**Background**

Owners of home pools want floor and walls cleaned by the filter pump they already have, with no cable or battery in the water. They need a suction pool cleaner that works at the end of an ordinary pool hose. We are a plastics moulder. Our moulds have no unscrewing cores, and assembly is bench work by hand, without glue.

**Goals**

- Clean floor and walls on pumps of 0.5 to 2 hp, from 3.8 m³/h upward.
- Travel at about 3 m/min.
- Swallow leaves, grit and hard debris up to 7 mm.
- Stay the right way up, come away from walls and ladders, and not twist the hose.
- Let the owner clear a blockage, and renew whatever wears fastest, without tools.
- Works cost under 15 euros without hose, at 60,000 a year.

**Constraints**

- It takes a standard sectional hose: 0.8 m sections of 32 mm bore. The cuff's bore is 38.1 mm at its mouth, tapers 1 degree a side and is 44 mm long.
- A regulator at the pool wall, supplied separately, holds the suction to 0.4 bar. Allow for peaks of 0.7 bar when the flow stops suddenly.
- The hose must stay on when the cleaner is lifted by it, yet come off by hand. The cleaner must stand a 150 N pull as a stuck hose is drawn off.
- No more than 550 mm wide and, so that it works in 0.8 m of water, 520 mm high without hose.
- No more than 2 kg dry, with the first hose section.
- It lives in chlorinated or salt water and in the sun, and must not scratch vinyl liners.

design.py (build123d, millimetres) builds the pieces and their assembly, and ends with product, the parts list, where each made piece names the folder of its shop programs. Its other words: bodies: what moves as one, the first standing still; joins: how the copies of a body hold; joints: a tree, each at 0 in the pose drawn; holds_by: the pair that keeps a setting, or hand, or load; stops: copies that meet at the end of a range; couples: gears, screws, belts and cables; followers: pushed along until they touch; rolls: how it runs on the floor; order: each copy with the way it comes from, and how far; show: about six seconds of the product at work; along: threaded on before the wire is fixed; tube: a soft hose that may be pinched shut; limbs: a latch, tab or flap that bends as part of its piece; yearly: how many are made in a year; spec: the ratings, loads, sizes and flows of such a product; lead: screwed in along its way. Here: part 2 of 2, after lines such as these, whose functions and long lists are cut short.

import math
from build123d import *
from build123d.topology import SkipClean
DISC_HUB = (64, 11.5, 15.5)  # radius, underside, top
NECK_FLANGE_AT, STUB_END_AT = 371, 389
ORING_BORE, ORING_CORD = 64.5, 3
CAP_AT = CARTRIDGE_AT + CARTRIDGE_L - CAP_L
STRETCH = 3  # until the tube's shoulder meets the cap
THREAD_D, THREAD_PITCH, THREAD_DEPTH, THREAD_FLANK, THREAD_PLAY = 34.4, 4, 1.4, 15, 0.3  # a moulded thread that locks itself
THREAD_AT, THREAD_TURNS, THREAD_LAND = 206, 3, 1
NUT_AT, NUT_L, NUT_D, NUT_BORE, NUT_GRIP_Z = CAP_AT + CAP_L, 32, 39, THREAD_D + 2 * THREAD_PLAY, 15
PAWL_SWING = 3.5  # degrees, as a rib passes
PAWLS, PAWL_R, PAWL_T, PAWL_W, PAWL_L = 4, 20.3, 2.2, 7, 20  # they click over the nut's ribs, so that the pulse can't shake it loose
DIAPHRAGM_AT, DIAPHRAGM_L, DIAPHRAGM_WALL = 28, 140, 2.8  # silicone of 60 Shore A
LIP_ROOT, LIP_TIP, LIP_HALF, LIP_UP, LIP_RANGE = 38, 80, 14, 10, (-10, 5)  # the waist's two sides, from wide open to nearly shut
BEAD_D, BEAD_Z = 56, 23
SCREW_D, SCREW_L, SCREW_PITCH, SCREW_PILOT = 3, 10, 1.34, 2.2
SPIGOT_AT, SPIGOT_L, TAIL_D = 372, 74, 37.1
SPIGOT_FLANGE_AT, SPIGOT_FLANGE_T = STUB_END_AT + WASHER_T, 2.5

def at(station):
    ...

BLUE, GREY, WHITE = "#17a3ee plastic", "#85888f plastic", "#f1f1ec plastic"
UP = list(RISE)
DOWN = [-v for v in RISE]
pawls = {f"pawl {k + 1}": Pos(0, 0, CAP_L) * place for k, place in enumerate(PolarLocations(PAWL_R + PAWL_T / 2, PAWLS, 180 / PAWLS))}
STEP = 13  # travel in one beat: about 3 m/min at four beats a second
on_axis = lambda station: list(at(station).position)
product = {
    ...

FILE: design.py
    "pieces": {
        "Disc": {"folder": "disc", "material": "TPU", "finish": GREY},
        "Foot": {"folder": "foot", "material": "TPU", "finish": BLUE},
        "Body": {"folder": "body", "material": "HDPE", "finish": BLUE},
        "Ballast": {"folder": "ballast", "material": "mild steel S235", "finish": "black paint"},
        "Ballast cap": {"folder": "ballast_cap", "material": "HDPE", "finish": BLUE},
        "Cartridge": {"folder": "cartridge", "material": "ABS", "finish": GREY},
        "O-ring": {"bought": f"ORING {ORING_BORE}x{ORING_CORD}", "material": "rubber EPDM"},
        "Cartridge cap": {"folder": "cartridge_cap", "material": "ABS", "finish": GREY},
        "Preload nut": {"folder": "preload_nut", "material": "acetal (POM)", "finish": WHITE},
        "Diaphragm": {"folder": "diaphragm", "material": "silicone", "finish": "#ecd93c rubber"},
        "Inlet ring": {"folder": "inlet_ring", "material": "acetal (POM)", "finish": WHITE},
        "Diaphragm ring": {"folder": "diaphragm_ring", "material": "acetal (POM)", "finish": WHITE},
        "Inner tube": {"folder": "inner_tube", "material": "ABS", "finish": GREY},
        "Thrust washer": {"folder": "thrust_washer", "material": "acetal (POM)", "finish": WHITE},
        "Spigot": {"folder": "spigot", "material": "ABS", "finish": GREY},
        "Collar": {"folder": "collar", "material": "ABS", "finish": GREY},
        "Screw": {"bought": f"thread-forming pan-head screw for plastics {SCREW_D} x {SCREW_L} (PT, WN 1412)", "material": "stainless steel 316", "finish": "stainless steel", "grams": 0.6,
                  "threads": [{"male": True, "d": SCREW_D, "pitch": -SCREW_PITCH, "from": [0, 0, 0], "to": [0, 0, -SCREW_L]}]},
        "Deflector wheel": {"folder": "deflector_wheel", "material": "HDPE", "finish": BLUE},
        "Hose": {"bought": "sectional pool hose 0.8 m, 32 mm bore, with 38 mm (1 1/2 inch) EVA cuffs", "material": "LDPE", "finish": GREY, "grams": 140},
    },
    "bodies": {
        "disc": ["Disc-1"],
        "head": ["Foot-1", "Body-1", "Ballast-1", "Ballast cap-1", "Ballast cap-2", "Cartridge-1", "O-ring-1", "Cartridge cap-1", "Diaphragm-1", "Inlet ring-1",
                 "Thrust washer-1", "Collar-1", "Screw-1", "Screw-2"],
        "tube": ["Inner tube-1", "Diaphragm ring-1"],
        "nut": ["Preload nut-1"],
        "deflector": ["Deflector wheel-1"],
        "hose": ["Spigot-1", "Thrust washer-2", "Hose-1"],
    },
    "joins": [
        ["Ballast-1", "Body-1", "press"], ["Ballast cap-1", "Body-1", "weld"], ["Ballast cap-2", "Body-1", "weld"],
        ["Foot-1", "Body-1", "snap"],  # the soft lip is worked over the flange by hand
        ["Cartridge-1", "Body-1", "snap"], ["Cartridge cap-1", "Cartridge-1", "snap"],
        ["Diaphragm-1", "Cartridge-1", "snap"], ["Inlet ring-1", "Diaphragm-1", "snap"], ["Diaphragm ring-1", "Diaphragm-1", "snap"],
        ["Inner tube-1", "Diaphragm-1", "snap"],  # barbs in the socket's grooves, locked by the ring
        ["Hose-1", "Spigot-1", "snap"],  # a taper push fit over three ramped barbs
        ["Deflector wheel-1", "Collar-1", "snap"],  # it is held along the axis only, and spins freely
    ],
    # No motor, wire or board: the pool's filter pump (0.5 to 2 hp, 3.8 m3/h or more) is the only supply. Water beats the diaphragm; the other axes idle.
    "joints": [
        {"name": "yaw", "type": "hinge", "on": "disc", "moves": "head", "at": [0, 0, sum(DISC_HUB[1:]) / 2], "axis": [0, 0, 1]},
        {"name": "deflector", "type": "hinge", "on": "head", "moves": "deflector", "at": on_axis(NECK_FLANGE_AT + BEAD_Z), "axis": UP},
        {"name": "swivel", "type": "hinge", "on": "head", "moves": "hose", "at": on_axis(SPIGOT_FLANGE_AT), "axis": UP, "holds_by": "load"},
        {"name": "preload", "type": "hinge", "on": "head", "moves": "nut", "at": on_axis(NUT_AT), "axis": DOWN, "range": [0, 360 * STRETCH / THREAD_PITCH], "holds_by": ["Preload nut-1", "pawl 1"]},
        {"name": "stretch", "type": "slide", "on": "head", "moves": "tube", "at": on_axis(CAP_AT), "axis": UP, "range": [0, STRETCH]},
    ],
    "couples": [{"follows": "stretch", "drive": "preload", "ratio": THREAD_PITCH / 360, "between": ["Inner tube-1", "Preload nut-1"]}],
    "stops": [{"joint": "stretch", "at": STRETCH, "between": ["Inner tube-1", "Cartridge cap-1"]}],
    "limbs": [
        *[{"name": name, "of": "Diaphragm-1", "box": [[-LIP_HALF, min(0, 16 * way), LIP_ROOT], [LIP_HALF, max(0, 16 * way), LIP_TIP]],
           "at": list((at(DIAPHRAGM_AT + LIP_ROOT) * Pos(0, way * LIP_UP)).position), "axis": [-way, 0, 0], "range": list(LIP_RANGE)} for name, way in (("upper lip", 1), ("lower lip", -1))],
        *[{"name": name, "of": "Cartridge cap-1", "box": [list(root.position + Vector(-PAWL_W, -PAWL_W, 0.2)), list(root.position + Vector(PAWL_W, PAWL_W, PAWL_L + 1))],
           "at": list((at(CAP_AT) * root).position), "axis": list((at(CAP_AT) * root).y_axis.direction), "range": [0, PAWL_SWING]} for name, root in pawls.items()],
    ],
    "followers": [{"joint": name, "between": [name, "Preload nut-1"], "toward": -1} for name in pawls],
    "order": [
        {"put": ["Body-1"]},
        {"put": ["Ballast-1"], "from": [1, 0, 0], "travel": 90},
        {"put": ["Ballast cap-1"], "from": [-1, 0, 0], "travel": 75},
        {"put": ["Ballast cap-2"], "from": [1, 0, 0], "travel": 75},
        {"group": "valve", "steps": [
            {"put": ["Diaphragm-1"]},
            {"put": ["Diaphragm ring-1"], "from": UP, "travel": 15},
            {"put": ["Inner tube-1"], "from": UP, "travel": 30}]},
        {"group": "drive", "steps": [
            {"put": ["Cartridge-1"]},
            {"put": ["O-ring-1"], "from": UP, "travel": 170},
            {"put": ["@valve"], "from": DOWN, "travel": 390},
            {"put": ["Inlet ring-1"], "from": DOWN, "travel": 80},
            {"put": ["Cartridge cap-1"], "from": UP, "travel": 210},
            {"put": ["Preload nut-1"], "path": [[v * travel for v in UP] for travel in (THREAD_PITCH * (THREAD_TURNS - 1), 190)], "lead": THREAD_PITCH, "at": on_axis(NUT_AT)}]},
        {"put": ["@drive"], "from": DOWN, "travel": 450},
        {"group": "swivel", "steps": [  # built in the upturned collar, whose bore centres each piece
            {"put": ["Collar-1"]},
            {"put": ["Thrust washer-2"], "from": DOWN, "travel": 30},
            {"put": ["Spigot-1"], "from": DOWN, "travel": 80},
            {"put": ["Thrust washer-1"], "from": DOWN, "travel": 25}]},
        {"put": ["@swivel"], "from": UP, "travel": 25},
        {"put": ["Screw-1"], "from": [-1, 0, 0], "travel": 15},
        {"put": ["Screw-2"], "from": [1, 0, 0], "travel": 15},
        {"put": ["Foot-1"], "from": [0, 0, -1], "travel": 15},
        {"put": ["Disc-1"], "from": [0, 0, -1], "travel": 30},  # stretched over the sole, one side first
        {"put": ["Deflector wheel-1"], "from": UP, "travel": 65},
        {"put": ["Hose-1"], "from": UP, "travel": 50},
    ],
    "rolls": {"along": [0, 1, 0], "wheels": []},  # it has no wheels: it slides a step at each beat
    "show": [
        {"move": {"upper lip": lips, "lower lip": lips, "roll": STEP * (k // 2 + k % 2), "yaw": yaw, "deflector": deflector, "swivel": swivel}, "seconds": 0.4}
        for k, (lips, yaw, deflector, swivel) in enumerate(zip(LIP_RANGE * 8, range(0, 80, 5), range(0, 480, 30), range(0, -112, -7)))
    ],
    "spec": {
        "grams": 1600,
        "flows": [{"of": "water", "bar": 0.4, "in": on_axis(DIAPHRAGM_AT + 5), "out": on_axis(SPIGOT_AT + SPIGOT_L - 5), "bore": 7}],
        "loads": [{"on": "Spigot-1", "newtons": 150, "way": UP}, {"on": "Spigot-1", "newtons": 77, "way": DOWN}],  # the hardest pull as the hose is drawn off, and the hammer's peak of 0.7 bar
    },
}
